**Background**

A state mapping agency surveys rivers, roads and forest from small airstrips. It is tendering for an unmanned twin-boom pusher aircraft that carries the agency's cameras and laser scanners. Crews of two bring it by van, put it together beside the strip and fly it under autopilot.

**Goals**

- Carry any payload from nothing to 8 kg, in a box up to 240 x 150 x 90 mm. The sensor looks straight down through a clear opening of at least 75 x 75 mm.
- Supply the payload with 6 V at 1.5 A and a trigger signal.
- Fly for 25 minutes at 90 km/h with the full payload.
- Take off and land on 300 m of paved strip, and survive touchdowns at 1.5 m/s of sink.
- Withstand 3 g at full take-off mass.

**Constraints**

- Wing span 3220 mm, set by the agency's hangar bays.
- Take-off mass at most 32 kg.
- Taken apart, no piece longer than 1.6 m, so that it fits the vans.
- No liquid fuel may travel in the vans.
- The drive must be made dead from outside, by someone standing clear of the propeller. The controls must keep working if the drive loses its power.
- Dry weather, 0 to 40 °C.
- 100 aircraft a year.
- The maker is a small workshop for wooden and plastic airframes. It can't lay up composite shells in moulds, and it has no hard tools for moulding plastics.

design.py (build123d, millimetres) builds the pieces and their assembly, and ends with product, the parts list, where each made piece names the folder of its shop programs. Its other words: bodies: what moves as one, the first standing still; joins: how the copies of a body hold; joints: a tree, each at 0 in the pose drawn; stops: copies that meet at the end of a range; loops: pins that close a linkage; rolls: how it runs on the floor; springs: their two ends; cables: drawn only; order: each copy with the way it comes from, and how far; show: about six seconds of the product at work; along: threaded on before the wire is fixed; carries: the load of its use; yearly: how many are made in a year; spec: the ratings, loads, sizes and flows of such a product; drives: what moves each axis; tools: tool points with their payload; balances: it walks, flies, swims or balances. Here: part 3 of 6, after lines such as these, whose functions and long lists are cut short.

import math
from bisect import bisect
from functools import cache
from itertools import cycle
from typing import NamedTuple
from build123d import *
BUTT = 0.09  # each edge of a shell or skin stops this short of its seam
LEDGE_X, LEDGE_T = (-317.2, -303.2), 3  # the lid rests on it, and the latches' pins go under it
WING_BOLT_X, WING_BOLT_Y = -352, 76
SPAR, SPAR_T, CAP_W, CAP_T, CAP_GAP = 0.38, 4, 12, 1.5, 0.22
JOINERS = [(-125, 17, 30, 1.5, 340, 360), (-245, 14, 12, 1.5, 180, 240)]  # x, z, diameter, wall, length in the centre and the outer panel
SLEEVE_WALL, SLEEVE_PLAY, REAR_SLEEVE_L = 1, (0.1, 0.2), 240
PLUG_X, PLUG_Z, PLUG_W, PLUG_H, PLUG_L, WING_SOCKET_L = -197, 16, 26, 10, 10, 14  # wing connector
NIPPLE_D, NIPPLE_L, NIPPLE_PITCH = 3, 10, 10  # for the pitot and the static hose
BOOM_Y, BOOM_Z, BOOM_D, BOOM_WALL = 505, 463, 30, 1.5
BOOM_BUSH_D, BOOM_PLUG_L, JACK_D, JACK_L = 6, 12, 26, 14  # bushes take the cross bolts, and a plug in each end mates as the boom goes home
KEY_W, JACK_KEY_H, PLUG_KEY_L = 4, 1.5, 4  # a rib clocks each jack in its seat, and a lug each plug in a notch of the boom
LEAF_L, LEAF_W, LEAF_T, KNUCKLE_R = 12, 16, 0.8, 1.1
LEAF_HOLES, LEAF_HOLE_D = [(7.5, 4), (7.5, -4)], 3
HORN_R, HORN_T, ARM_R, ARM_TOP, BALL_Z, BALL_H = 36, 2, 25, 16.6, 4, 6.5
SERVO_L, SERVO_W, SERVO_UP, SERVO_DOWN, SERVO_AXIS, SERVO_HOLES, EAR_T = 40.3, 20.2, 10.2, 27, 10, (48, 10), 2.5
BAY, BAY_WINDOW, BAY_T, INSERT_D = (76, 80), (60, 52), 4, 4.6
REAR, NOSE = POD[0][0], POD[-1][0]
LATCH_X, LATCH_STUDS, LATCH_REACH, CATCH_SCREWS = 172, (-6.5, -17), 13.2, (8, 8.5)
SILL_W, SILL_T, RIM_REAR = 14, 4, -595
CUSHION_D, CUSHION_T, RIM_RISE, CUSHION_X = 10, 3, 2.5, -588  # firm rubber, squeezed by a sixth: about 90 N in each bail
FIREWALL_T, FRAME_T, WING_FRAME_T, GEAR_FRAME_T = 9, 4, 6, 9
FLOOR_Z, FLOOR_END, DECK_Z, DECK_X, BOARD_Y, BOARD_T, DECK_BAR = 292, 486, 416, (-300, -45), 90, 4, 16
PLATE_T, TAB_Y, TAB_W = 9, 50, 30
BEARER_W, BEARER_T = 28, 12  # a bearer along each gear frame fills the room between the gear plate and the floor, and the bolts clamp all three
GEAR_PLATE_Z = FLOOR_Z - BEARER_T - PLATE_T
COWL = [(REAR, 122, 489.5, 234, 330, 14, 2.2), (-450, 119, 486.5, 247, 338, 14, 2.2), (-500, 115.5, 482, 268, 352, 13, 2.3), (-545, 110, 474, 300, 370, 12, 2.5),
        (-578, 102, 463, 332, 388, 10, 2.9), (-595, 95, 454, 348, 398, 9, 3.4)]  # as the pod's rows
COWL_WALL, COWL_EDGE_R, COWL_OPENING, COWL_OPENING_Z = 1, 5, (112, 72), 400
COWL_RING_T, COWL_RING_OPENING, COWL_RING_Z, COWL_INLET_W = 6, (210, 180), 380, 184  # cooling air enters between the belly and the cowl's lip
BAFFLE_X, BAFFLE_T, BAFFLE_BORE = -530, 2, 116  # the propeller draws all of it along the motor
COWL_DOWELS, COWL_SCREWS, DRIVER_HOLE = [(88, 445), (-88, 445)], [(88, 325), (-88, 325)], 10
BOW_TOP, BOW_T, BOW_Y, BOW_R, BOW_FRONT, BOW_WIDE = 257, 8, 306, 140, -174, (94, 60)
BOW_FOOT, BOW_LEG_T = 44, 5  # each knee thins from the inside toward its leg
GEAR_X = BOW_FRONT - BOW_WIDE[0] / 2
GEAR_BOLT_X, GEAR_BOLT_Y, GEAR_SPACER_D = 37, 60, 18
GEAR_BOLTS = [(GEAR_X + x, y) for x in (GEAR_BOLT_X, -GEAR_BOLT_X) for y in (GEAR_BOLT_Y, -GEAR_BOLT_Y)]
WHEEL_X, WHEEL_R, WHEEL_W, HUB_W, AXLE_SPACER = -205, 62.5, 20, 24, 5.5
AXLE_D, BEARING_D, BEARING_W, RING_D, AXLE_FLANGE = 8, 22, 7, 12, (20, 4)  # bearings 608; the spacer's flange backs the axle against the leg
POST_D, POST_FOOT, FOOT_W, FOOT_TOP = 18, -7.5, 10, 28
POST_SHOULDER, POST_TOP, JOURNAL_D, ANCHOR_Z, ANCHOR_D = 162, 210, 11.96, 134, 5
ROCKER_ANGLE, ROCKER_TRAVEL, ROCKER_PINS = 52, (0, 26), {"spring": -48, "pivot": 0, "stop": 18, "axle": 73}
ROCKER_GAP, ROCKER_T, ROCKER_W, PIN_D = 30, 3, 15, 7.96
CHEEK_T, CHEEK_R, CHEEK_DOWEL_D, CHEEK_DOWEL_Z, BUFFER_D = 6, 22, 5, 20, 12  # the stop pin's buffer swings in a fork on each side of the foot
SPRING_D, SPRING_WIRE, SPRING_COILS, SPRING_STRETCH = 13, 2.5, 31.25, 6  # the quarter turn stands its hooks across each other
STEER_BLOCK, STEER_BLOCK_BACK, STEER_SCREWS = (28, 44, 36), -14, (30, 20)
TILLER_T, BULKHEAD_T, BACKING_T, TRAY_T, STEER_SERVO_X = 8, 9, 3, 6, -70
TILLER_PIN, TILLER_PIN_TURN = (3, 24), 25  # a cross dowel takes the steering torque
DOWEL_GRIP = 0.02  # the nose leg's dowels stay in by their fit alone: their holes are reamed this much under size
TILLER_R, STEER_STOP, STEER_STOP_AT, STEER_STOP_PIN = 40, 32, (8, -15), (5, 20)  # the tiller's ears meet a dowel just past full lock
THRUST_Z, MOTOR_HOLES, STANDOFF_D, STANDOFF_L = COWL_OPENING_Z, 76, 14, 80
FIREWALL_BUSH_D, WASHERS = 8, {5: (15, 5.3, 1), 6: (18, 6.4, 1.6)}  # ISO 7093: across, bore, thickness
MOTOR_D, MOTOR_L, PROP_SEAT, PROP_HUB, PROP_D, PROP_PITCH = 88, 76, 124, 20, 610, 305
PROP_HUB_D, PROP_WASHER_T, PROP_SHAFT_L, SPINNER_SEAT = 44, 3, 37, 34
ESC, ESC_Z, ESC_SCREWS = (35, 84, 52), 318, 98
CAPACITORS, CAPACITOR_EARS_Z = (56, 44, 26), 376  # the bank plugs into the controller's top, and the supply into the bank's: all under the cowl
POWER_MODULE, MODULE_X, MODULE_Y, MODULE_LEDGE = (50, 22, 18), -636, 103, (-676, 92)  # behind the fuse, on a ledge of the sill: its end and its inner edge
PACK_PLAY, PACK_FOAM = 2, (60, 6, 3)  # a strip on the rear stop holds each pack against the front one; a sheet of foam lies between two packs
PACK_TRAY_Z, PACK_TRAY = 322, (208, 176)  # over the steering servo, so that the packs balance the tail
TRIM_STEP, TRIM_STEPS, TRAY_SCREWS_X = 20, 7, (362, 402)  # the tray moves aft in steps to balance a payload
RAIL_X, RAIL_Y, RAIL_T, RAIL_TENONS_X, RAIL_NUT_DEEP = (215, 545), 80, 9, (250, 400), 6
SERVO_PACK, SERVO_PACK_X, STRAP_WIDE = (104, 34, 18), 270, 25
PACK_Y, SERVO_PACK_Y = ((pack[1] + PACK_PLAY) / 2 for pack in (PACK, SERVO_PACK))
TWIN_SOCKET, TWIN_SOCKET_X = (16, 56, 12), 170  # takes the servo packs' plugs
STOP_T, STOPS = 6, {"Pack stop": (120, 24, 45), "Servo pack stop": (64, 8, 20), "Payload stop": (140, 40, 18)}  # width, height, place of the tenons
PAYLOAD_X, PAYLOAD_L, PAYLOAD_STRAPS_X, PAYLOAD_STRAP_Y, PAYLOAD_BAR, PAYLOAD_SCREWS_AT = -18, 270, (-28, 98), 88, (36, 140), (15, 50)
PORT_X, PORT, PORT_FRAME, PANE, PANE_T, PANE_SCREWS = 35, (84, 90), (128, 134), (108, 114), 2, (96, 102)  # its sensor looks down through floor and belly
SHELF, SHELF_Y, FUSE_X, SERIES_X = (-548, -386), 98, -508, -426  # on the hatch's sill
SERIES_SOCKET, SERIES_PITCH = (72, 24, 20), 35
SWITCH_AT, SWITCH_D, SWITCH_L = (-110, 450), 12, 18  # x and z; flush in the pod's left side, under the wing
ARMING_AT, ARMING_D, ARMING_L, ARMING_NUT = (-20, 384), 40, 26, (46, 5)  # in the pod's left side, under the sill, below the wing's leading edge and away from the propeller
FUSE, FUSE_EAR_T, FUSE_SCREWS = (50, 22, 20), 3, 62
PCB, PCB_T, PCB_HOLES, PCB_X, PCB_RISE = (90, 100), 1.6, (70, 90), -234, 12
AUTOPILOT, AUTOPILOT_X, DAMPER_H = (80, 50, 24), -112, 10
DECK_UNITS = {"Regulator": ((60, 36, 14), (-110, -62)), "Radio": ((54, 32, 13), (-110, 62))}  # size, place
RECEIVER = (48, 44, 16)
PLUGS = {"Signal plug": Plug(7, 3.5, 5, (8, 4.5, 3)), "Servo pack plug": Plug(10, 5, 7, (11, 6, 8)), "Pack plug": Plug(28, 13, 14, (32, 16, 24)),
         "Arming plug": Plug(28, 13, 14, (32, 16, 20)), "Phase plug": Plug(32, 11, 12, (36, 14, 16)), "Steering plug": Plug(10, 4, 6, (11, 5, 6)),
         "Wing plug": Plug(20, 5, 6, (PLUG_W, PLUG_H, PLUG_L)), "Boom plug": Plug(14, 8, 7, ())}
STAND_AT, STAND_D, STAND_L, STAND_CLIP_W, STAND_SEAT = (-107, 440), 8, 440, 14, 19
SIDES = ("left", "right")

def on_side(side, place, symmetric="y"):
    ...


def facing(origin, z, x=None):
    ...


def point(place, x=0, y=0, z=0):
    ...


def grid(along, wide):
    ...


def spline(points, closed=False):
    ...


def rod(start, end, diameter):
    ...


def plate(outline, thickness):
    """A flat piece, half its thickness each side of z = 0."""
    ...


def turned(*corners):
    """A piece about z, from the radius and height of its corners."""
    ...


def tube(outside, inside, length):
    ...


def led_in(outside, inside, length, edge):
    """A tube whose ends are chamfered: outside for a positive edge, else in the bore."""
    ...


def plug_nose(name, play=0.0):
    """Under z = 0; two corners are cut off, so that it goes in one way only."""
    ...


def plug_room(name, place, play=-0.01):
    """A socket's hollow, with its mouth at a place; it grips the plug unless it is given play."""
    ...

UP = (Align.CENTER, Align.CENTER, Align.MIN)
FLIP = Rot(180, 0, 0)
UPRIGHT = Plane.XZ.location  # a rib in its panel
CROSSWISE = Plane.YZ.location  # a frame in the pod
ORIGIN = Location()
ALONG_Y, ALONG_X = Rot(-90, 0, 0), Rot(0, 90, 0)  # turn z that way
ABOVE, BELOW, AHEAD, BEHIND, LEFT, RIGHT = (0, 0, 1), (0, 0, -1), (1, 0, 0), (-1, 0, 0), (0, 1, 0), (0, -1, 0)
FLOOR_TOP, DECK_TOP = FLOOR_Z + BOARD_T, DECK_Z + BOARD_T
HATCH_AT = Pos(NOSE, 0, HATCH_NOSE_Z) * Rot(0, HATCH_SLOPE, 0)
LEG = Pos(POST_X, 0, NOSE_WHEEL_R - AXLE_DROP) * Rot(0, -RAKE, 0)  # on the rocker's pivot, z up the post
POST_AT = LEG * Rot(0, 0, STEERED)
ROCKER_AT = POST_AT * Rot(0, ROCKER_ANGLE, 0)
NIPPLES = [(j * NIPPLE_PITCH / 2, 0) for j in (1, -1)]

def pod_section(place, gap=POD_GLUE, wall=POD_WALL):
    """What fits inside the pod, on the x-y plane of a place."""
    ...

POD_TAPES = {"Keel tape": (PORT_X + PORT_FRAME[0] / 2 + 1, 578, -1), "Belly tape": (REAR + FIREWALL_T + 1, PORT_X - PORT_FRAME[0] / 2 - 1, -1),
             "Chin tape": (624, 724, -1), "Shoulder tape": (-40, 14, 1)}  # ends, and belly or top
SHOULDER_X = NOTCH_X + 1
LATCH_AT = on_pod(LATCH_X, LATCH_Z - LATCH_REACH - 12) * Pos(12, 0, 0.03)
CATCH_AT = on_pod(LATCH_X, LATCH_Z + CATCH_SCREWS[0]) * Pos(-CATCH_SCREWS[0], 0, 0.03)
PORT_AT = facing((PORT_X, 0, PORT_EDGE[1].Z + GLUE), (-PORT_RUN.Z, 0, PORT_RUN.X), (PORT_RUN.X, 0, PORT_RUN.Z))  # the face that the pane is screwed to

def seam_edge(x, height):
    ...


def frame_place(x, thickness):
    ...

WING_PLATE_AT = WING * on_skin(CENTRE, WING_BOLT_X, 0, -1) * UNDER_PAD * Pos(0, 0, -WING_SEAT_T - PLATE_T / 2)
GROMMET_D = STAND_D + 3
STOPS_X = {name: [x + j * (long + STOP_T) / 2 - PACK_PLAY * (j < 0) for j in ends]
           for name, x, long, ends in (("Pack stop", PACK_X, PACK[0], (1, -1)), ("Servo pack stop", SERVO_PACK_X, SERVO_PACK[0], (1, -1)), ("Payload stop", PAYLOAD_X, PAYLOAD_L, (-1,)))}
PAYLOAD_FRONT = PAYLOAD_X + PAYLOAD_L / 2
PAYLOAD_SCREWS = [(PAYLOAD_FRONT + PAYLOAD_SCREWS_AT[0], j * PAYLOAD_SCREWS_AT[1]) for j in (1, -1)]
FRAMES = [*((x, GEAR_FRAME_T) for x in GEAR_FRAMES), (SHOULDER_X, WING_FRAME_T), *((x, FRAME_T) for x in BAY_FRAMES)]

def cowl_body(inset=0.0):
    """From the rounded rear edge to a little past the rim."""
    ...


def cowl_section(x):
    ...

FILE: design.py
def make_cowl():
    outside, room = cowl_body(), cowl_body(COWL_WALL)
    with BuildPart() as cowl:
        add(outside)
        split(bisect_by=Plane.YZ.offset(REAR - 2 * BUTT), keep=Keep.BOTTOM)
        add(room, mode=Mode.SUBTRACT)
        with BuildSketch(Plane.YZ.offset(COWL[-1][0] - 1)):
            with Locations((0, COWL_OPENING_Z)):
                RectangleRounded(*COWL_OPENING, 10)
        extrude(amount=4, mode=Mode.SUBTRACT)
        add([rod((COWL[-1][0], y, z), (COWL[2][0], y, z), DRIVER_HOLE) for y, z in COWL_SCREWS], mode=Mode.SUBTRACT)
    return cowl.part


def make_baffle():  # its rear edge touches the cowl, and epoxy fills the wedge ahead
    section = cowl_section(BAFFLE_X)
    with BuildSketch() as outline:
        add(section)
        with Locations((0, THRUST_Z)):
            Circle(BAFFLE_BORE / 2, mode=Mode.SUBTRACT)
        with Locations(*COWL_SCREWS):
            Circle(DRIVER_HOLE / 2, mode=Mode.SUBTRACT)
    return plate(outline.sketch, BAFFLE_T)


def make_propeller_washer():
    with BuildSketch() as outline:
        Circle(PROP_HUB_D / 2)
        Circle(5.15, mode=Mode.SUBTRACT)
    return plate(outline.sketch, PROP_WASHER_T)


def make_cowl_ring():
    section = cowl_section(REAR - COWL_RING_T)
    with BuildSketch() as opening:
        with Locations((0, COWL_RING_Z)):
            RectangleRounded(*COWL_RING_OPENING, 30)
            Rectangle(COWL_INLET_W, 200, align=(Align.CENTER, Align.MAX))
        with Locations(*[(y + math.copysign(12, y), z) for y, z in COWL_SCREWS + COWL_DOWELS]):
            SlotCenterToCenter(24, 24, mode=Mode.SUBTRACT)
    with BuildSketch() as outline:
        add(section)
        add(opening.sketch, mode=Mode.SUBTRACT)
        with Locations(*COWL_SCREWS):
            Circle(2.25, mode=Mode.SUBTRACT)
        with Locations(*COWL_DOWELS):
            Circle(3.25, mode=Mode.SUBTRACT)
    return plate(outline.sketch, COWL_RING_T)


def make_stand_clip():  # springs over a boom; the leg hangs toward -z
    bore = BOOM_D - 0.6
    with BuildPart() as clip:
        with BuildSketch(Plane.XZ):
            Circle(bore / 2 + 2.5)
        extrude(amount=STAND_CLIP_W / 2, both=True)
        add(rod((0, 0, 0), (0, 0, -STAND_SEAT - 20), STAND_D + 4))
        with BuildSketch(Plane.XZ):
            Circle(bore / 2)
            Polygon((-12.5, 0), (12.5, 0), (12.5, 9), (17, 18), (-17, 18), (-12.5, 9), align=None)
        extrude(amount=STAND_CLIP_W, both=True, mode=Mode.SUBTRACT)
        add(rod((0, 0, -STAND_SEAT), (0, 0, -STAND_SEAT - 21), STAND_D + 0.2), mode=Mode.SUBTRACT)
    return clip.part


def make_distribution_board():
    with BuildPart() as board:
        with BuildSketch():
            Rectangle(*PCB)
            with Locations(*grid(*PCB_HOLES)):
                Circle(1.6, mode=Mode.SUBTRACT)
        extrude(amount=PCB_T)
    return board.part


# Undercarriage and turned pieces

BOW_FLAT, BOW_KNEE = BOW_Y - BOW_R, BOW_TOP - BOW_T / 2 - BOW_R  # where the arcs begin and end


BOW_ARC, BOW_LEG = math.pi / 2 * BOW_R, BOW_KNEE - BOW_FOOT


def bow_back(run):
    """The front edge is straight; the rear edge closes in evenly along each leg."""
    return BOW_FRONT - BOW_WIDE[0] + (BOW_WIDE[0] - BOW_WIDE[1]) * run / (BOW_ARC + BOW_LEG)


def bow_section(y, z, turn, run):
    """The knee's inner arc is moved outward until the leg has its thickness."""
    normal = Vector(0, math.sin(turn), math.cos(turn)) * (BOW_T / 2)
    faces, inner_run = {1: normal, -1: Vector(0, BOW_T - BOW_LEG_T, 0) - normal}, run + (BOW_T - BOW_LEG_T) * math.cos(turn)
    return Wire.make_polygon([Vector(x, y, z) + faces[j] for x, j in ((BOW_FRONT, 1), (bow_back(run), 1), (bow_back(inner_run), -1), (BOW_FRONT, -1))])


def make_main_bow():
    knee = [bow_section(BOW_FLAT + BOW_R * math.sin(t), BOW_KNEE + BOW_R * math.cos(t), t, BOW_R * t) for k in range(13) for t in [k * math.pi / 24]]
    with BuildPart() as bow:
        with BuildSketch(Plane.YZ.offset(BOW_FRONT)):
            Polygon((0, BOW_TOP), (0, BOW_TOP - BOW_T), (BOW_FLAT + BOW_T - BOW_LEG_T, BOW_TOP - BOW_T), (BOW_FLAT, BOW_TOP), align=None)
        extrude(amount=-BOW_WIDE[0])
        add(Solid.make_loft(knee))
        add(Solid.make_loft([knee[-1], bow_section(BOW_Y, BOW_FOOT, math.pi / 2, BOW_ARC + BOW_LEG)], ruled=True))
        add(rod((WHEEL_X, BOW_Y - BOW_T, WHEEL_R), (WHEEL_X, BOW_Y + BOW_T, WHEEL_R), AXLE_D + 0.1), mode=Mode.SUBTRACT)
        add([rod((x, y, BOW_TOP + 1), (x, y, BOW_TOP - BOW_T - 1), 5.5) for x, y in GEAR_BOLTS if y > 0], mode=Mode.SUBTRACT)
        mirror(about=Plane.XZ)
    return bow.part


def make_spacer(outside, bore, length):
    edge = 0.3
    return turned((bore / 2, 0), (outside / 2 - edge, 0), (outside / 2, edge), (outside / 2, length - edge), (outside / 2 - edge, length), (bore / 2, length))


def make_axle_spacer():  # its nose bears on the inner ring alone
    (wide, high), bore, edge = AXLE_FLANGE, AXLE_D / 2 + 0.1, 0.3
    return turned((bore, 0), (wide / 2 - edge, 0), (wide / 2, edge), (wide / 2, high - edge), (wide / 2 - edge, high), (RING_D / 2, high), (RING_D / 2, AXLE_SPACER), (bore, AXLE_SPACER))


SPACERS = {"Gear spacer": (GEAR_SPACER_D, 5.3, GEAR_PLATE_Z - BOW_TOP), "Bearing spacer": (RING_D, AXLE_D + 0.2, HUB_W - 2 * BEARING_W),
           "Pivot spacer": (14, 8.1, (ROCKER_GAP - FOOT_W) / 2 - CHEEK_T - 0.1), "Firewall bush": (FIREWALL_BUSH_D, 5.3, FIREWALL_T), "Boom bush": (BOOM_BUSH_D, 4.1, BOOM_D - 0.7)}
GROOVE_W, GROOVE_DEEP = 3, 1.2
# outside, length, thread, pitch, tapped, drilled, depth of the groove for the spring's loop
PILLARS = {"Motor standoff": (STANDOFF_D, STANDOFF_L, 5, 0.8, 14, 18, 0), **{name: (PIN_D, ROCKER_GAP, 4, 0.7, 9, 12, groove) for name, groove in (("Rocker pin", 0), ("Spring pin", GROOVE_DEEP))}}


def make_pillar(outside, length, thread, pitch, tapped, drilled, groove):
    """Tapped at both ends."""
    edge, core = 0.3, (thread - pitch) / 2
    end = [(0, drilled + 0.6 * core), (core, drilled), (core, tapped), (thread / 2, tapped), (thread / 2, 0), (outside / 2 - edge, 0), (outside / 2, edge)]
    end += [(outside / 2 - depth, (length - GROOVE_W) / 2) for depth in (0, groove) if groove]
    return turned(*end, *[(r, length - z) for r, z in end[::-1]])


CHEEK_DOWEL_HOLE, TILLER_PIN_HOLE, STEER_STOP_HOLE = (round(d - DOWEL_GRIP, 2) for d in (CHEEK_DOWEL_D, TILLER_PIN[0], STEER_STOP_PIN[0]))


def make_stop_cheek():  # the pivot and a dowel key it to the post's foot; the buffer meets a whole jaw at each end of the travel
    ends = [travel - ROCKER_ANGLE for travel in ROCKER_TRAVEL]
    with BuildSketch() as outline:
        Circle(CHEEK_R)
        Rectangle(POST_D, FOOT_TOP - 0.5, align=(Align.CENTER, Align.MIN))
        Polygon((-POST_D / 2, -8), (-2, -CHEEK_R - 1), (CHEEK_R + 1, -CHEEK_R - 1), (CHEEK_R + 1, 0), (POST_D / 2, 11), (POST_D / 2, FOOT_TOP), (-POST_D / 2, FOOT_TOP), align=None, mode=Mode.INTERSECT)
        with BuildLine():
            path = CenterArc((0, 0), ROCKER_PINS["stop"], ends[0], ends[1] - ends[0])
        SlotArc(path, BUFFER_D + 0.06, mode=Mode.SUBTRACT)
        with Locations(*[Rot(0, 0, end) * Pos(ROCKER_PINS["stop"], 0) for end in ends]):
            Rectangle(CHEEK_R, BUFFER_D + 0.06, align=(Align.MIN, Align.CENTER), mode=Mode.SUBTRACT)
        Circle(4, mode=Mode.SUBTRACT)
        with Locations((0, CHEEK_DOWEL_Z)):
            Circle(CHEEK_DOWEL_HOLE / 2, mode=Mode.SUBTRACT)
    return plate(outline.sketch, CHEEK_T)


TILLER_Z = POST_SHOULDER + STEER_BLOCK[2] + 2.2
TILLER_PIN_AT = Rot(0, 0, TILLER_PIN_TURN) * ALONG_X


def tiller_pin_hole():
    return rod(*(point(TILLER_PIN_AT, z=j * (TILLER_PIN[1] / 2 + 0.5)) for j in (1, -1)), TILLER_PIN_HOLE)


def make_nose_post():
    r, j = POST_D / 2, JOURNAL_D / 2
    bar = turned((0, POST_FOOT), (r - 0.3, POST_FOOT), (r, POST_FOOT + 0.3), (r, POST_SHOULDER - 0.3), (r - 0.3, POST_SHOULDER), (j, POST_SHOULDER),
                 (j, POST_TOP - 0.5), (j - 0.5, POST_TOP), (0, POST_TOP))
    with BuildPart() as post:
        add(bar)
        with Locations(*[(0, k * (FOOT_W / 2 + 5), FOOT_TOP - 20) for k in (1, -1)]):
            Box(30, 10, 40, mode=Mode.SUBTRACT)
        add(rod((0, -r, 0), (0, r, 0), 8), mode=Mode.SUBTRACT)
        add(rod((0, -r, CHEEK_DOWEL_Z), (0, r, CHEEK_DOWEL_Z), CHEEK_DOWEL_HOLE), mode=Mode.SUBTRACT)
        add(Pos(0, 0, TILLER_Z + TILLER_T / 2) * tiller_pin_hole(), mode=Mode.SUBTRACT)
        add(rod((-r - 1, 0, ANCHOR_Z), (r + 1, 0, ANCHOR_Z), ANCHOR_D), mode=Mode.SUBTRACT)  # M5
    return post.part


def make_rocker_plate():
    ends = ROCKER_PINS["spring"], ROCKER_PINS["axle"]
    with BuildSketch() as outline:
        with Locations((sum(ends) / 2, 0)):
            SlotCenterToCenter(ends[1] - ends[0], ROCKER_W)
        with Locations(*[(x, 0) for x in ROCKER_PINS.values()]):
            Circle(2.1, mode=Mode.SUBTRACT)
    return plate(outline.sketch, ROCKER_T)


SPRING_ENDS = point(ROCKER_AT, ROCKER_PINS["spring"]), point(POST_AT, -POST_D / 2 - SPRING_D / 2 - 3, 0, ANCHOR_Z)

SPRING_SEATS = [r + SPRING_WIRE / 2 for r in (PIN_D / 2 - GROOVE_DEEP, ANCHOR_D / 2)]  # each hook's wire lies this far beyond its anchor's middle
SPRING_L = round((SPRING_ENDS[1] - SPRING_ENDS[0]).length + sum(SPRING_SEATS), 1)  # over the hooks


def make_nose_spring():
    loop = (SPRING_D - SPRING_WIRE) / 2
    coils = Pos(0, 0, 2 * loop - SPRING_WIRE / 2) * tube(SPRING_D, SPRING_D - 2 * SPRING_WIRE, SPRING_L - 4 * loop + SPRING_WIRE)
    with BuildPart() as spring:
        add(coils)
        with Locations(Pos(0, 0, loop) * Plane.XZ.location, Pos(0, 0, SPRING_L - loop) * Plane.YZ.location):
            Torus(loop, SPRING_WIRE / 2)
        Box(2 * SPRING_D, 2 * SPRING_D, SPRING_L, align=UP, mode=Mode.INTERSECT)
    return spring.part


STEER_SCREW_AT = [(y, STEER_BLOCK[2] / 2 + z) for y, z in grid(*STEER_SCREWS)]
BUSH_BORE, BUSH_SEAT = 12, 14  # for two flanged bushes 12 x 14 x 10
BLOCK_TAPS = (12, 15)  # tapped and drilled
STEER_STOP_DEEP = STEER_STOP_PIN[1] - TILLER_T + 1


def make_steering_block():
    tapped, drilled = BLOCK_TAPS
    hole = turned((0, 0), (2, 0), (2, tapped), (1.65, tapped), (1.65, drilled), (0, drilled + 1))  # M4
    reamed, core, deep = STEER_STOP_HOLE / 2, STEER_STOP_PIN[0] / 2 - 0.1, STEER_STOP_DEEP + 1
    stop_hole = Pos(*STEER_STOP_AT, STEER_BLOCK[2]) * FLIP * turned((0, 0), (reamed, 0), (reamed, deep - 0.5), (core, deep - 0.5), (core, deep), (0, deep + 0.6 * core))
    with BuildPart() as block:
        with BuildSketch():
            with Locations((STEER_BLOCK_BACK + STEER_BLOCK[0] / 2, 0)):
                RectangleRounded(*STEER_BLOCK[:2], 3)
            Circle(BUSH_SEAT / 2, mode=Mode.SUBTRACT)
        extrude(amount=STEER_BLOCK[2])
        add([Pos(STEER_BLOCK_BACK, y, z) * Rot(0, 90, 0) * hole for y, z in STEER_SCREW_AT], mode=Mode.SUBTRACT)
        add(stop_hole, mode=Mode.SUBTRACT)
    return block.part


TILLER_HUB = 12
TILLER_LEAN = math.degrees(math.asin((TILLER_R - ARM_R) / -STEER_SERVO_X))  # tiller and arm stand square to their link at mid travel
TILLER_END = point(Rot(0, 0, TILLER_LEAN), y=TILLER_R)


def make_tiller():
    pin, ear = Vector(STEER_STOP_AT), 5
    ears = [Rot(0, 0, math.degrees(math.atan2(pin.Y, pin.X)) + j * STEER_STOP) * Pos(pin.length / 2 + 4, j * (STEER_STOP_PIN[0] + ear) / 2) for j in (1, -1)]
    with BuildSketch() as outline:
        Circle(TILLER_HUB)
        with Locations(TILLER_END / 2):
            SlotCenterToCenter(TILLER_R, 10, rotation=90 + TILLER_LEAN)
        with Locations(*ears):
            RectangleRounded(pin.length, ear, 1.5)
        Circle(BUSH_BORE / 2, mode=Mode.SUBTRACT)
        with Locations(TILLER_END):
            Circle(1.5, mode=Mode.SUBTRACT)  # M3
    blank = plate(outline.sketch, TILLER_T)
    with BuildPart() as tiller:
        add(blank)
        add(tiller_pin_hole(), mode=Mode.SUBTRACT)
    return tiller.part


TRAY_TOP = TILLER_Z + TILLER_T - ARM_TOP
STEER_SERVO_AT = LEG * Pos(STEER_SERVO_X, 0, TRAY_TOP)
STEER_CASE_AT = STEER_SERVO_AT * Rot(0, 0, TILLER_LEAN)  # along the link, so that the arm clears it at both locks
BLOCK_AT = LEG * Pos(0, 0, POST_SHOULDER + 1)
SERVO_SCREWS = [(x - SERVO_AXIS, y) for x, y in grid(*SERVO_HOLES)]


def make_nose_bulkhead():
    section = pod_section(LEG * Pos(STEER_BLOCK_BACK, 0, 0) * CROSSWISE)
    with BuildSketch() as outline:
        add(section)
        split(bisect_by=Plane.XZ.offset(-TILLER_Z - 36))
        with Locations((0, TILLER_Z + 29)):  # the tiller and its link swing here
            RectangleRounded(2 * TILLER_R + 24, 60, 5, mode=Mode.SUBTRACT)
        with Locations((TAB_Y, TRAY_TOP - TRAY_T / 2), (-TAB_Y, TRAY_TOP - TRAY_T / 2)):
            Rectangle(TAB_W + 0.2, TRAY_T + 0.4, mode=Mode.SUBTRACT)
        with Locations(*[(y, POST_SHOULDER + 1 + z) for y, z in STEER_SCREW_AT]):
            Circle(2.25, mode=Mode.SUBTRACT)
    return plate(outline.sketch, BULKHEAD_T)


def make_backing_plate():
    with BuildSketch() as outline:
        RectangleRounded(STEER_SCREWS[0] + 14, STEER_SCREWS[1] + 14, 3)
        with Locations(*grid(*STEER_SCREWS)):
            Circle(2.2, mode=Mode.SUBTRACT)
    return plate(outline.sketch, BACKING_T)


TRAY_OPENING = (-22, 76)


def make_steering_tray():  # braces the bulkhead; its lower edge touches the pod's sides, and epoxy fills the wedge above
    front, back, section = STEER_BLOCK_BACK - BULKHEAD_T - STEER_SERVO_X, -44, pod_section(STEER_SERVO_AT * Pos(0, 0, -TRAY_T), 0.02)
    with BuildSketch() as outline:
        add(section)
        with Locations(((front + back) / 2, 0)):
            Rectangle(front - back, 300, mode=Mode.INTERSECT)
        with Locations(*[(TRAY_OPENING[0], j * TRAY_OPENING[1]) for j in (1, -1)]):
            Circle(13, mode=Mode.SUBTRACT)
        with Locations((front, TAB_Y), (front, -TAB_Y)):
            Rectangle(2 * BULKHEAD_T, TAB_W)
        with Locations((front, 0)):  # clears the block's screws
            RectangleRounded(24, 48, 3, mode=Mode.SUBTRACT)
        with Locations(Rot(0, 0, TILLER_LEAN)):
            with Locations((-SERVO_AXIS, 0)):
                Rectangle(SERVO_L + 0.5, SERVO_W + 0.5, mode=Mode.SUBTRACT)
            with Locations(*SERVO_SCREWS):
                Circle(0.8, mode=Mode.SUBTRACT)
    return plate(outline.sketch, TRAY_T)


# Bought parts

BUTTON_HEADS = {3: (5.7, 1.65, 2), 4: (7.6, 2.2, 2.5), 5: (9.5, 2.75, 3), 6: (10.5, 3.3, 4)}  # ISO 7380: across, high, key
CAP_HEADS = {4: (7, 4, 3), 5: (8.5, 5, 4), 8: (13, 8, 6)}  # ISO 4762
PAN_HEADS = {2.2: (4.2, 1.8), 2.5: (5, 2.1), 2.9: (5.5, 2.4)}
NUTS = {2.5: (5, 2, 2), 3: (5.5, 2.4, 4), 4: (7, 3.2, 5), 5: (8, 4.7, 5), 8: (13, 6.8, 9.2), 10: (16, 8.4, 11.4)}  # across flats, height, and with its nylon ring


def make_screw(kind, d, length):
    wide, high, *key = {"ISO7380": BUTTON_HEADS, "ISO4762": CAP_HEADS}.get(kind, PAN_HEADS)[d]
    crown = [(wide / 2, high * 0.9), (wide * 0.45, high)] if kind == "ISO4762" else [(wide / 2, high * 0.2), (wide * 0.42, high * 0.65), (wide * 0.28, high)]
    tip = [(0.1 * d, -length), (d / 2, 0.8 * d - length)] if kind == "TAPPING" else [(0.4 * d, -length), (d / 2, 0.1 * d - length)]
    blank = turned((0, -length), *tip, (d / 2, 0), (wide / 2, 0), *crown, (0, high))
    with BuildPart() as screw:
        add(blank)
        with BuildSketch(Plane.XY.offset(high)):
            if key:
                RegularPolygon(key[0] / 2, 6, major_radius=False)
            else:
                Rectangle(wide / 2, wide / 8)
                Rectangle(wide / 8, wide / 2)
        extrude(amount=-0.55 * high, mode=Mode.SUBTRACT)
    return screw.part


def make_nut(d, locking=True, thin=False):
    flats, high, over_ring = NUTS[d]
    high = d / 2 if thin else high
    with BuildPart() as nut:
        with BuildSketch():
            RegularPolygon(flats / 2, 6, major_radius=False)
        extrude(amount=high)
        if locking:
            Cylinder(0.46 * flats, over_ring, align=UP)
        Hole(d / 2)
    return nut.part


THUMB_SCREW_L = 16


def make_thumb_screw():
    return turned((0, -THUMB_SCREW_L), (1.6, -THUMB_SCREW_L), (2, 0.4 - THUMB_SCREW_L), (2, 0), (4, 0), (4, 6), (7.6, 6), (8, 6.4), (8, 9.1), (7.6, 9.5), (0, 9.5))


def make_dowel(d, length):
    return turned((0, 0), (0.4 * d, 0), (d / 2, 0.1 * d), (d / 2, length - 0.1 * d), (0.4 * d, length), (0, length))


def make_tee_nut(d, high, flange, sheet, barrel):
    return turned((d / 2, sheet - high), (barrel / 2, sheet - high), (barrel / 2, 0), (flange / 2, 0), (flange / 2, sheet), (d / 2, sheet))


def make_hex_standoff():
    with BuildPart() as standoff:
        with BuildSketch():
            RegularPolygon(2.75, 6, major_radius=False, rotation=30)
            Circle(1.5, mode=Mode.SUBTRACT)
        extrude(amount=PCB_RISE)
    return standoff.part


def make_block(size, corner=3, sockets=(), plug="Signal plug"):
    """A cased unit, standing on z = 0."""
    rooms = [plug_room(plug, place) for place in sockets]
    with BuildPart() as case:
        Box(*size, align=UP)
        fillet(case.edges().filter_by(Axis.Z), corner)
        add(rooms, mode=Mode.SUBTRACT)
    return case.part


def make_plug(name):
    nose = plug_nose(name)
    with BuildPart() as plug:
        Box(*PLUGS[name].grip, align=UP)
        fillet(plug.edges().filter_by(Axis.Z), 1)
        add(nose)
    return plug.part


def on_rear(size, y, z):
    return facing((-size[0] / 2, y, z), BEHIND, LEFT)


def nipple(place):
    """Barbed, for a hose of 2.5 mm bore."""
    r = NIPPLE_D / 2
    return place * turned((0, -1), (r, -1), (r, NIPPLE_L - 3), (r + 0.3, NIPPLE_L - 3), (r - 0.4, NIPPLE_L), (0.6, NIPPLE_L), (0.6, 1), (0, 1))


# The signal sockets of each unit, by what their leads come from
UNIT_SOCKETS = {"Autopilot": {"receiver": on_rear(AUTOPILOT, -17, 17), "board": on_rear(AUTOPILOT, -3, 17), "power module": on_rear(AUTOPILOT, 5, 6), "radio": on_rear(AUTOPILOT, 17, 6)},
                "Radio": {"autopilot": on_rear(DECK_UNITS["Radio"][0], -7, 7)},
                "Regulator": {"switch": facing((DECK_UNITS["Regulator"][0][0] / 2, 0, 7), AHEAD, LEFT)},
                "Power module": {"autopilot": Pos(-7, 5, POWER_MODULE[2]), "minus": Pos(7, 5, POWER_MODULE[2])},
                "Satellite receiver": {"autopilot": facing((RECEIVER[0] / 2, 0, 10), AHEAD, LEFT)}}
AIR_PORTS = [on_rear(AUTOPILOT, y, 18) for y in (9, 19)]
SERVO_SOCKET = facing((-SERVO_AXIS - SERVO_L / 2, 0, 6 - SERVO_DOWN), BEHIND, LEFT)
PACK_SOCKETS = [Pos(j * SERIES_PITCH / 2, 0, SERIES_SOCKET[2]) for j in (1, -1)]
TWIN_SOCKETS = [facing((TWIN_SOCKET[0] / 2, j * SERVO_PACK_Y, TWIN_SOCKET[2] / 2), AHEAD, LEFT) for j in (1, -1)]


def make_unit(name, size):
    return make_block(size, sockets=UNIT_SOCKETS[name].values())


def make_autopilot():
    case, ports = make_unit("Autopilot", AUTOPILOT), [nipple(place) for place in AIR_PORTS]
    with BuildPart() as autopilot:
        add([case, *ports])
    return autopilot.part


def make_pack(size, corner):
    """Its rear face has the socket for a balancing charger."""
    return make_block(size, corner, [on_rear(size, size[1] / 4, size[2] / 2)])


def make_cushion():
    with BuildPart() as pad:
        Cylinder(CUSHION_D / 2, CUSHION_T, align=UP)
    return pad.part


def make_spar_cap(length):
    with BuildPart() as strip:
        Box(length, CAP_W, CAP_T)
    return strip.part


def make_joiner(k):
    _, _, diameter, wall, inboard, outboard = JOINERS[k]
    return led_in(diameter, diameter - 2 * wall, inboard + outboard, wall / 2)


def make_joiner_sleeve(k, length):
    return led_in(JOINERS[k][2] + 2 * SLEEVE_WALL, JOINERS[k][2] + SLEEVE_PLAY[k], length, -0.5)


def make_pushrod(length):
    return turned((0, 0), (1.5, 0), (1.5, 0.35 - length), (1.15, -length), (0, -length))


def make_servo_case(plug):
    socket = plug_room(plug, SERVO_SOCKET)
    with BuildPart() as case:
        with Locations((-SERVO_AXIS, 0, (SERVO_UP - SERVO_DOWN) / 2)):
            Box(SERVO_L, SERVO_W, SERVO_UP + SERVO_DOWN)
        fillet(case.edges().filter_by(Axis.Z), 1)
        with BuildSketch():
            with Locations((-SERVO_AXIS, 0)):
                RectangleRounded(54.5, 18, 1.5)
            with Locations(*SERVO_SCREWS):
                Circle(1.3, mode=Mode.SUBTRACT)
        extrude(amount=EAR_T)
        with Locations((0, 0, SERVO_UP)):
            Cylinder(6.5, 1.6, align=UP)
        with Locations((0, 0, SERVO_UP + 1.6)):
            Hole(3, 6)
        add(socket, mode=Mode.SUBTRACT)
    return case.part


def make_servo_arm():
    """The output shaft, with the arm screwed on its 25-tooth spline."""
    hub = turned((0, SERVO_UP - 4.3), (2.95, SERVO_UP - 4.3), (2.95, SERVO_UP + 1.7), (4.5, SERVO_UP + 1.7), (4.5, ARM_TOP), (2.7, ARM_TOP), (2.2, ARM_TOP + 1.5), (0, ARM_TOP + 1.5))
    with BuildPart() as arm:
        add(hub)
        with BuildSketch(Plane.XY.offset(ARM_TOP)):
            with Locations((ARM_R / 2, 0)):
                SlotCenterToCenter(ARM_R, 7)
            with Locations((ARM_R, 0)):
                Circle(1.55, mode=Mode.SUBTRACT)
        extrude(amount=-HORN_T)
    return arm.part


LINK_THREAD = (8, 20)  # from the ball's centre


def make_link_socket():
    with BuildPart() as socket:
        Cylinder(4.5, 3.6)
        add(rod((3.5, 0, 0), (LINK_THREAD[1], 0, 0), 5))
        Sphere(3.04, mode=Mode.SUBTRACT)
        add(rod((LINK_THREAD[0], 0, 0), (LINK_THREAD[1], 0, 0), 3), mode=Mode.SUBTRACT)
    return socket.part


def make_link_ball():
    with BuildPart() as ball:
        with Locations((0, 0, BALL_Z)):
            Sphere(3)
        Cylinder(2.1, BALL_H, align=UP)
        Cylinder(3, 1.2, align=UP)
        split(bisect_by=Plane.XY.offset(BALL_H), keep=Keep.BOTTOM)
        Hole(1.55)
    return ball.part


def make_hinge_leaf(fixed):
    """The pin runs along y and belongs to the fixed leaf, which lies toward +x."""
    with BuildPart() as leaf:
        with Locations((LEAF_L / 2 * (1 if fixed else -1), 0, 0)):
            Box(LEAF_L, LEAF_W, LEAF_T)
        add(rod((0, -LEAF_W / 2, 0), (0, LEAF_W / 2, 0), 2 * KNUCKLE_R))
        for start, end in [(-3.1, 3.1)] if fixed else [(3, LEAF_W), (-3, -LEAF_W)]:
            add(rod((0, start, 0), (0, end, 0), 2 * KNUCKLE_R + 0.3), mode=Mode.SUBTRACT)
        add(rod((0, -LEAF_W / 2, 0), (0, LEAF_W / 2, 0), 1 if fixed else 1.08), mode=Mode.ADD if fixed else Mode.SUBTRACT)
        with Locations(*[(x if fixed else -x, y) for x, y in LEAF_HOLES]):
            Hole(LEAF_HOLE_D / 2)
    return leaf.part


def make_latch_base():
    """The lever's pivot is over x = 0, the bail reaches toward +x."""
    with BuildPart() as base:
        with Locations((-9, 0, 0)):
            Box(24, 7.5, 0.8, align=UP)
        with Locations((0, 3.35, 0), (0, -3.35, 0)):
            Box(5.4, 0.8, 7.5, align=UP)
        add(rod((0, -5.2, 5), (0, 5.2, 5), 2))
        add([rod((x, 0, 0), (x, 0, -7), 3) for x in LATCH_STUDS])
    return base.part


def make_latch_lever():
    with BuildPart() as lever:
        with BuildSketch(Plane.XZ):
            Polygon((3.8, 3), (3.8, 7), (2, 8.8), (-21, 8.8), (-25, 10.4), (-25, 9.6), (-21, 8), (-18, 7), (-6, 1.4), (2, 1.4), align=None)
            with Locations((0, 5)):
                Circle(1.03, mode=Mode.SUBTRACT)
            with Locations((-4, 3.6)):  # the bail's ends spring into this
                Circle(0.83, mode=Mode.SUBTRACT)
        extrude(amount=4.7, both=True)
        with Locations((-7, 0, 0)):
            Box(27, 7.8, 8, align=UP, mode=Mode.SUBTRACT)
    return lever.part


def make_latch_bail():
    end = 0.86 + max(point(LATCH_AT.inverse() * CATCH_AT, 0, y, 3.6).X for y in (3.75, -3.75))
    with BuildPart() as bail:
        with BuildLine():
            FilletPolyline((-4, -3, 3.6), (-4, -6.6, 3.6), (end, -6.6, 3.6), (end, 6.6, 3.6), (-4, 6.6, 3.6), (-4, 3, 3.6), radius=1.5)
        with BuildSketch(Plane((-4, -3, 3.6), z_dir=(0, -1, 0))):
            Circle(0.8)
        sweep()
    return bail.part


def make_latch_catch():
    """The bail bears on the hook at x = 0."""
    with BuildPart() as catch:
        with BuildSketch():
            RectangleRounded(CATCH_SCREWS[0] + 3.5, 15, 1.5, align=(Align.MIN, Align.CENTER))
            with Locations(*[(CATCH_SCREWS[0], j * CATCH_SCREWS[1] / 2) for j in (1, -1)]):
                Circle(1.35, mode=Mode.SUBTRACT)
        extrude(amount=0.8)
        with BuildSketch(Plane.XZ):
            Polygon((-0.8, 0), (0.5, 0), (0.5, 0.8), (0, 0.8), (0, 5.2), (0.6, 6), (1.8, 6.2), (1.8, 7), (0.2, 6.8), (-0.8, 5.5), align=None)
        extrude(amount=3.75, both=True)
    return catch.part


def make_lid_latch():
    """Hangs under z = 0: a sprung pin toward -x, and its handle through the lid."""
    with BuildPart() as latch:
        with Locations((6, 0, -3.7)):
            Box(28, 10, 7)
        add(rod((0, 0, -LEDGE_T - 1.8), (-18.5, 0, -LEDGE_T - 1.8), 2.6))
        add(rod((0, 0, -1), (0, 0, 11), 2.6))
    return latch.part


HUB_RIM = WHEEL_R - 9


def make_main_hub():
    with BuildPart() as hub:
        with BuildSketch(Plane.XY.offset(-WHEEL_W / 2)):
            Circle(HUB_RIM)
            Circle(HUB_RIM - 5, mode=Mode.SUBTRACT)
        extrude(amount=WHEEL_W)
        Cylinder(HUB_RIM - 4, 2.5)
        with PolarLocations(HUB_RIM / 2 + 3, 6):
            Box(HUB_RIM - 12, 4.5, WHEEL_W - 4)
        Cylinder(BEARING_D / 2 + 4, HUB_W)
        Hole(BEARING_D / 2 - 2)
        with Locations(*[(0, 0, j * (HUB_W - BEARING_W) / 2) for j in (1, -1)]):  # seats for bearings 608
            Cylinder(BEARING_D / 2 - 0.02, BEARING_W, mode=Mode.SUBTRACT)
    return hub.part


def make_tyre(outside, inside, wide, corner):
    with BuildPart() as tyre:
        with BuildSketch(Plane.XZ) as tread:
            with Locations(((outside + inside) / 2, 0)):
                Rectangle(outside - inside, wide)
            fillet(tread.vertices().group_by(Axis.X)[-1], corner[0])
            fillet(tread.vertices().group_by(Axis.X)[0], corner[1])
        revolve(axis=Axis.Z)
    return tyre.part


NOSE_RIM, NOSE_DISH = 23, 9
HUB_SCREWS, HUB_SCREW_R, HUB_SCREW_HEAD = 6, 14, 5.5  # sunk in each face; they draw the hub's halves onto the tyre


def make_nose_hub():
    half = [(4.05, ROCKER_GAP / 2 - 0.3), (7, ROCKER_GAP / 2 - 0.3), (9, NOSE_DISH), (NOSE_RIM - 4, NOSE_DISH), (NOSE_RIM - 2, 11), (NOSE_RIM, 11)]
    blank = turned(*half, *[(r, -z) for r, z in half[::-1]])
    with BuildPart() as hub:
        add(blank)
        for face in (Plane.XY.offset(NOSE_DISH), Plane.YX.offset(NOSE_DISH)):
            with BuildSketch(face):
                with PolarLocations(HUB_SCREW_R, HUB_SCREWS):
                    Circle(HUB_SCREW_HEAD / 2 + 0.5)
                    Circle(HUB_SCREW_HEAD / 2, mode=Mode.SUBTRACT)
                    RegularPolygon(1.25, 6, major_radius=False)
            extrude(amount=-2, mode=Mode.SUBTRACT)
    return hub.part


def make_outer_ring():
    r, lip, seal = BEARING_D / 2, 8.4, 6.35
    return turned((lip, 0), (r, 0), (r, BEARING_W), (lip, BEARING_W), (lip, BEARING_W - 0.3), (seal, BEARING_W - 0.3), (seal, 0.3), (lip, 0.3))


def make_flanged_bush():
    bore, seat = BUSH_BORE / 2, BUSH_SEAT / 2 + 0.03  # sold oversize for a reamed seat
    return turned((bore, -9), (seat - 0.46, -9), (seat, -8.2), (seat, 0), (10, 0), (10, 1), (bore + 0.3, 1), (bore, 0.7))


def make_motor_stator():
    """The mounting cross lies on z = 0, and the shaft points along +z."""
    core = turned((5.05, 4), (34, 4), (34, 10), (14, 12), (14, 18), (36, 18), (36, MOTOR_L - 12), (5.05, MOTOR_L - 12))
    with BuildPart() as stator:
        with BuildSketch():
            Circle(34)
            for turn in (45, -45):
                SlotCenterToCenter(MOTOR_HOLES * math.sqrt(2), 16, rotation=turn)
            with Locations(*grid(MOTOR_HOLES, MOTOR_HOLES)):
                Circle(2.65, mode=Mode.SUBTRACT)
        extrude(amount=4)
        add(core)
    return stator.part


def make_motor_rotor():
    r, end = MOTOR_D / 2, PROP_SEAT + PROP_SHAFT_L
    bell = turned((0, 5), (5, 5), (5, MOTOR_L - 11.9), (9, MOTOR_L - 11.9), (9, MOTOR_L - 7), (37, MOTOR_L - 7), (37, 14), (r, 14), (r, MOTOR_L - 5), (r - 6, MOTOR_L),
                  (18, MOTOR_L), (12, MOTOR_L + 10), (12, PROP_SEAT - 8), (18, PROP_SEAT - 5), (18, PROP_SEAT), (5, PROP_SEAT), (5, end), (2, end), (2, end - 14), (0, end - 14))
    with BuildPart() as rotor:
        add(bell)
        with Locations((0, 0, MOTOR_L - 3.5)):
            with PolarLocations(28, 6):
                Cylinder(7, 7, mode=Mode.SUBTRACT)
    return rotor.part


BLADE = [(14, 24, 0.7), (45, 32, 0.34), (90, 43, 0.17), (140, 46, 0.12), (190, 41, 0.1), (240, 31, 0.09), (280, 20, 0.09), (PROP_D / 2, 7, 0.12)]  # radius, chord, thickness


def make_propeller():
    """Turning about +z, it drives the air toward +z."""
    sections = []
    for radius, wide, thick in BLADE:
        twist = min(math.degrees(math.atan(PROP_PITCH / (math.tau * radius))), 8 + radius / 3.5)
        ring = [(wide / 2 * math.sin(t), wide * thick / 2 * math.cos(t) * (1 + 0.35 * math.sin(t))) for k in range(16) for t in [k * math.tau / 16]]
        sections.append(Wire([spline([point(Rot(-twist, 0, 0), radius, y, z) for y, z in ring], True)]))
    blade = Solid.make_loft(sections)
    with BuildPart() as propeller:
        Cylinder(PROP_HUB_D / 2, PROP_HUB)
        add(blade)
        add(blade.rotate(Axis.Z, 180))
        Hole(5.03)
    return propeller.part


def make_spinner():
    """Stands on the propeller's washer, over its nut."""
    r = PROP_HUB_D / 2
    with BuildPart() as spinner:
        with BuildSketch(Plane.XZ):
            with BuildLine():
                Spline((r, 0), (0.82 * r, 20), (4, SPINNER_SEAT + 8), tangents=((0, 1), (-1, 0.8)))
                Polyline((4, SPINNER_SEAT + 8), (4, SPINNER_SEAT), (2.15, SPINNER_SEAT), (2.15, SPINNER_SEAT - 3), (10, SPINNER_SEAT - 3), (r - 4.5, 16), (r - 2, 0), (r, 0))
            make_face()
        revolve(axis=Axis.Z)
    return spinner.part


ESC_BODY = ESC[2] - 12
ESC_SOCKETS = {"Pack plug": facing((0, -ESC_BODY / 2, CAPACITORS[2] / 2), RIGHT, AHEAD), "Phase plug": Pos(0, 0, ESC[0]), "Signal plug": facing((ESC[1] / 2, 0, ESC[0] / 2), AHEAD, LEFT)}
BANK_SOCKET = ESC_SOCKETS["Pack plug"] * Pos(0, 0, CAPACITORS[1])


def ears(pitch, wide):
    with BuildSketch() as flange:
        SlotCenterToCenter(pitch, wide)
        with Locations((pitch / 2, 0), (-pitch / 2, 0)):
            Circle(1.6, mode=Mode.SUBTRACT)
    return flange.sketch


def make_speed_controller():
    """Its flange lies on z = 0, and its top is toward -y; the fins stand in the cooling air."""
    flange, rooms = ears(ESC_SCREWS, 12), [plug_room(*socket) for socket in ESC_SOCKETS.items()]
    with BuildPart() as case:
        extrude(flange, amount=2)
        Box(ESC[1], ESC_BODY, ESC[0], align=UP)
        with Locations(*[(x, 0, ESC[0]) for x in (-35, -29, -23, 23, 29, 35)]):
            Box(3, ESC[2], 16, mode=Mode.SUBTRACT)
        add(rooms, mode=Mode.SUBTRACT)
    return case.part


def make_capacitor_bank():
    """In the controller's own axes."""
    flange, nose, room = Pos(0, ESC_Z - CAPACITOR_EARS_Z) * ears(ESC_SCREWS, 12), ESC_SOCKETS["Pack plug"] * plug_nose("Pack plug"), plug_room("Pack plug", BANK_SOCKET)
    with BuildPart() as bank:
        with Locations((0, -(ESC_BODY + CAPACITORS[1]) / 2, 0)):
            Box(*CAPACITORS, align=UP)
        fillet(bank.edges().filter_by(Axis.Y).group_by(Axis.Z)[-1], 6)
        extrude(flange, amount=2)
        add(nose)
        add(room, mode=Mode.SUBTRACT)
    return bank.part


def make_strap(half, high):
    """Round a load and the board under it."""
    with BuildPart() as strap:
        with BuildSketch(Plane.YZ):
            with Locations((0, (high + BOARD_T) / 2)):
                RectangleRounded(2 * half + 3, high + BOARD_T + 3, 1.6)
                Rectangle(2 * half, high + BOARD_T, mode=Mode.SUBTRACT)
        extrude(amount=STRAP_WIDE / 2, both=True)
    return strap.part


def make_battery_strap(pack):
    return make_strap(pack[1] + PACK_PLAY / 2, pack[2])


def make_separator(pack):
    with BuildPart() as sheet:
        Box(pack[0], PACK_PLAY, pack[2], align=UP)
    return sheet.part


def make_payload_strap():
    webbing = make_strap(PAYLOAD_STRAP_Y, 0)
    with BuildPart() as strap:
        add(webbing)
        with Locations((0, 30, BOARD_T + 1)):
            Box(STRAP_WIDE + 6, 36, 9, align=UP)  # its cam buckle
    return strap.part


def make_wing_socket():
    """Its mouth is on z = 0; the contacts float in it."""
    room = plug_room("Wing plug", ORIGIN, 0.3)
    with BuildPart() as socket:
        Box(PLUG_W, PLUG_H, WING_SOCKET_L, align=(Align.CENTER, Align.CENTER, Align.MAX))
        fillet(socket.edges().filter_by(Axis.Z), 1)
        add(room, mode=Mode.SUBTRACT)
    return socket.part


def make_boom_plug():
    nose = plug_nose("Boom plug")
    with BuildPart() as plug:
        Cylinder(BOOM_D / 2 - BOOM_WALL - 0.06, BOOM_PLUG_L, align=UP)
        Box(BOOM_D / 2 - 0.3, KEY_W, PLUG_KEY_L, align=(Align.MIN, Align.CENTER, Align.MIN))
        add(nose)
    return plug.part


def make_boom_jack():
    room = plug_room("Boom plug", ORIGIN, 0.3)
    with BuildPart() as jack:
        Cylinder(JACK_D / 2, JACK_L, align=(Align.CENTER, Align.CENTER, Align.MAX))
        Box(JACK_D / 2 + JACK_KEY_H, KEY_W, JACK_L, align=(Align.MIN, Align.CENTER, Align.MAX))
        add(room, mode=Mode.SUBTRACT)
    return jack.part


ARMING_FLANGE_T, ARMING_THREAD = 2, 9


def make_arming_socket():
    """Its flange bears on the skin, on z = 0."""
    r = ARMING_D / 2
    body = turned((0, -ARMING_L), (r - 1, -ARMING_L), (r - 1, -ARMING_THREAD), (r, -ARMING_THREAD), (r, 0), (r + 3, 0), (r + 2.5, ARMING_FLANGE_T), (0, ARMING_FLANGE_T))
    room = plug_room("Arming plug", Pos(0, 0, ARMING_FLANGE_T))
    with BuildPart() as socket:
        add(body)
        add(room, mode=Mode.SUBTRACT)
    return socket.part


def make_grommet():
    r, bore = GROMMET_D / 2, STAND_D / 2 - 0.2
    return turned((bore, -1.5), (r + 1.5, -1.5), (r + 1.5, 0), (r, 0), (r, WING_FRAME_T), (r + 1.5, WING_FRAME_T), (r + 1.5, WING_FRAME_T + 1.5), (bore, WING_FRAME_T + 1.5))


def make_fuse():
    flange = ears(FUSE_SCREWS, 10)
    with BuildPart() as holder:
        extrude(flange, amount=FUSE_EAR_T)
        Box(*FUSE, align=UP)
    return holder.part


MODULE_TERMINALS = [Vector(j * POWER_MODULE[0] / 2, SHELF_Y - MODULE_Y + 0.5, FUSE[2] * 0.6 - 1) for j in (1, -1)]


def make_power_module():
    """The plus lead is clamped in each end by a sunk screw."""
    case, flange = make_unit("Power module", POWER_MODULE), ears(FUSE_SCREWS, 10)
    with BuildPart() as module:
        add(case)
        extrude(flange, amount=FUSE_EAR_T)
        for q in MODULE_TERMINALS:
            add(rod(q, q - Vector(0.5 * q.X, 0, 0), 7.4), mode=Mode.SUBTRACT)
            with BuildSketch(Plane.XY.offset(POWER_MODULE[2])):
                with Locations((0.72 * q.X, q.Y)):
                    RegularPolygon(2, 6, major_radius=False)
            extrude(amount=-2.5, mode=Mode.SUBTRACT)
    return module.part


def make_switch():
    """Its bezel bears on the skin, on z = 0."""
    r = SWITCH_D / 2
    return turned((0, -SWITCH_L), (r - 1, -SWITCH_L), (r - 1, -10), (r, -10), (r, 0), (r + 1, 0), (r + 1, 0.5), (r - 0.5, 1.5), (r - 1.5, 1.5), (r - 1.5, 1.1), (0, 1.1))


def make_panel_nut(d, flats, high):
    with BuildPart() as nut:
        with BuildSketch():
            RegularPolygon(flats / 2, 6, major_radius=False)
            Circle(d / 2, mode=Mode.SUBTRACT)
        extrude(amount=high)
    return nut.part


def make_pitot():
    """Hangs under z = 0; the nipples for pitot and static pressure stand up through its cover."""
    ports = [nipple(Pos(x, y, 0)) for x, y in NIPPLES]
    with BuildPart() as pitot:
        with BuildSketch():
            SlotOverall(36, 18)
        extrude(amount=-2)
        with BuildSketch():
            Ellipse(9, 3.5)
        extrude(amount=-55)
        add(rod((-10, 0, -55), (95, 0, -55), 8))
        add(rod((90, 0, -55), (96, 0, -55), 2), mode=Mode.SUBTRACT)
        add(rod((65, -5, -55), (65, 5, -55), 1), mode=Mode.SUBTRACT)  # static ports
        add(ports)
    return pitot.part


def make_aerial():
    return turned((0, -58), (3, -58), (4.5, -10), (10, -2), (10, 0), (2.5, 0), (2.5, 6), (0, 6))


def make_light():
    lens = turned((0, 0), (2.9, 0), (2.9, 1), (2.5, 1), (2.5, 6.1), (2.3, 7.05), (1.75, 7.85), (0.95, 8.4), (0, 8.6))
    with BuildPart() as light:
        add(lens)
        with Locations((1.25, 0, -2), (-1.25, 0, -2)):
            Box(0.5, 0.5, 4)
    return light.part


# Where every copy stands. "where" names the moving body or the part of the airframe that it belongs to

FITTED = {}


def fit(name, where, *places):
    FITTED.setdefault(name, []).extend((where, place) for place in places)


def fit_pair(name, where, *places, symmetric="y"):
    for side in SIDES:
        fit(name, where.format(side), *(on_side(side, place, symmetric) for place in places))


def fit_plates(name, where, *places):
    fit_pair(name, where, *places, symmetric="z")


def fit_handed(name, where, place):
    for side in SIDES:
        fit(f"{name} {side}", where.format(side), on_side(side, place))


def copies(name, piece):
    return [place * piece for _, place in FITTED[name]]


fit_handed("Pod half", "pod", ORIGIN)
fit("Firewall", "pod", frame_place(REAR, FIREWALL_T))
GEAR_FRAME_NAMES, BAY_FRAME_NAMES = ["Rear gear frame", "Front gear frame"], ["Rear bay frame", "Middle bay frame", "Front bay frame"]
for name, frame in zip((*GEAR_FRAME_NAMES, "Wing frame", *BAY_FRAME_NAMES), FRAMES):
    fit(name, "pod", frame_place(*frame))
fit("Gear plate", "pod", Pos(GEAR_X, 0, GEAR_PLATE_Z + PLATE_T / 2))
fit("Gear bearer", "pod", *(Pos(GEAR_X, 0, FLOOR_Z - BEARER_T / 2) * Rot(0, 0, turn) for turn in (0, 180)))
fit("Gear tee nut", "pod", *(Pos(x, y, FLOOR_TOP) for x, y in GEAR_BOLTS))
fit("Wing plate", "pod", WING_PLATE_AT)
fit_pair("Wing tee nut", "pod", WING_PLATE_AT * Pos(0, WING_BOLT_Y, -PLATE_T / 2) * FLIP)
fit("Floor", "pod", Pos(0, 0, FLOOR_Z + BOARD_T / 2))
fit_plates("Pack rail", "pod", Pos(0, RAIL_Y, 0) * UPRIGHT)
TRAY_SCREWS = [Pos(x, j * RAIL_Y, PACK_TRAY_Z) for j in (1, -1) for x in TRAY_SCREWS_X]
fit("Rail nut", "pod", *(place * Pos(0, 0, -RAIL_NUT_DEEP) * FLIP * Rot(0, 0, 90) for place in TRAY_SCREWS))
fit("Pack tray", "pod", Pos(0, 0, PACK_TRAY_Z + BOARD_T / 2))
fit("Thumb screw", "tray", *(place * Pos(0, 0, BOARD_T) for place in TRAY_SCREWS))

for name, stations in STOPS_X.items():
    fit(name, "pod", *(Pos(x, 0, PACK_TRAY_Z + BOARD_T if name == "Pack stop" else FLOOR_TOP) * CROSSWISE for x in stations))
fit("Payload bar", "pod", Pos(PAYLOAD_FRONT, 0, FLOOR_TOP + PLATE_T / 2))
fit("Payload fence", "pod", Pos(PAYLOAD_FRONT + STOP_T / 2, 0, FLOOR_TOP + PLATE_T) * CROSSWISE)
fit("Port frame", "pod", PORT_AT * Pos(0, 0, BAY_T / 2))
fit("Cover insert", "port", *(PORT_AT * Pos(x, y, BAY_T) for x, y in grid(*PANE_SCREWS)))
fit("Port pane", "pod", PORT_AT * Pos(0, 0, -PANE_T / 2))
fit("Cover screw", "port", *(PORT_AT * Pos(x, y, -PANE_T) * FLIP for x, y in grid(*PANE_SCREWS)))
fit("Pack foam", "pod", *(Pos(STOPS_X["Pack stop"][1] + STOP_T / 2, 0, PACK_TRAY_Z + BOARD_T + STOPS["Pack stop"][1] * share) * CROSSWISE for share in (0.25, 0.75)),
    Pos(STOPS_X["Servo pack stop"][1] + STOP_T / 2, 0, FLOOR_TOP + STOPS["Servo pack stop"][1] / 2) * CROSSWISE)
fit("Floor tee nut", "pod", *(Pos(x, y, FLOOR_Z) * FLIP for x, y in PAYLOAD_SCREWS))
fit("Thumb screw", "payload", *(Pos(x, y, FLOOR_TOP + PLATE_T) for x, y in PAYLOAD_SCREWS))
fit("Payload strap", "pod", *(Pos(x, 0, FLOOR_Z) for x in PAYLOAD_STRAPS_X))
for name in POD_TAPES:
    fit(name, "pod", ORIGIN)
STAND_FOOT = facing((REAR + FIREWALL_T, *STAND_AT), AHEAD, ABOVE)
fit("Stand leg", "pod", STAND_FOOT)
fit("Stand clip", "pod", STAND_FOOT * Pos(0, 0, STAND_L + STAND_SEAT))
fit("Stand grommet", "pod", Pos(SHOULDER_X, *STAND_AT) * ALONG_X)
fit("Deck", "pod", Pos(0, 0, DECK_Z + BOARD_T / 2))
fit("Hatch sill", "pod", HATCH_AT * Pos(0, 0, -SILL_T / 2))
fit_pair("Hatch cushion", "pod", HATCH_AT * Pos(CUSHION_X, seam_edge(CUSHION_X, 0) + SILL_W / 2 - 0.5, 0))
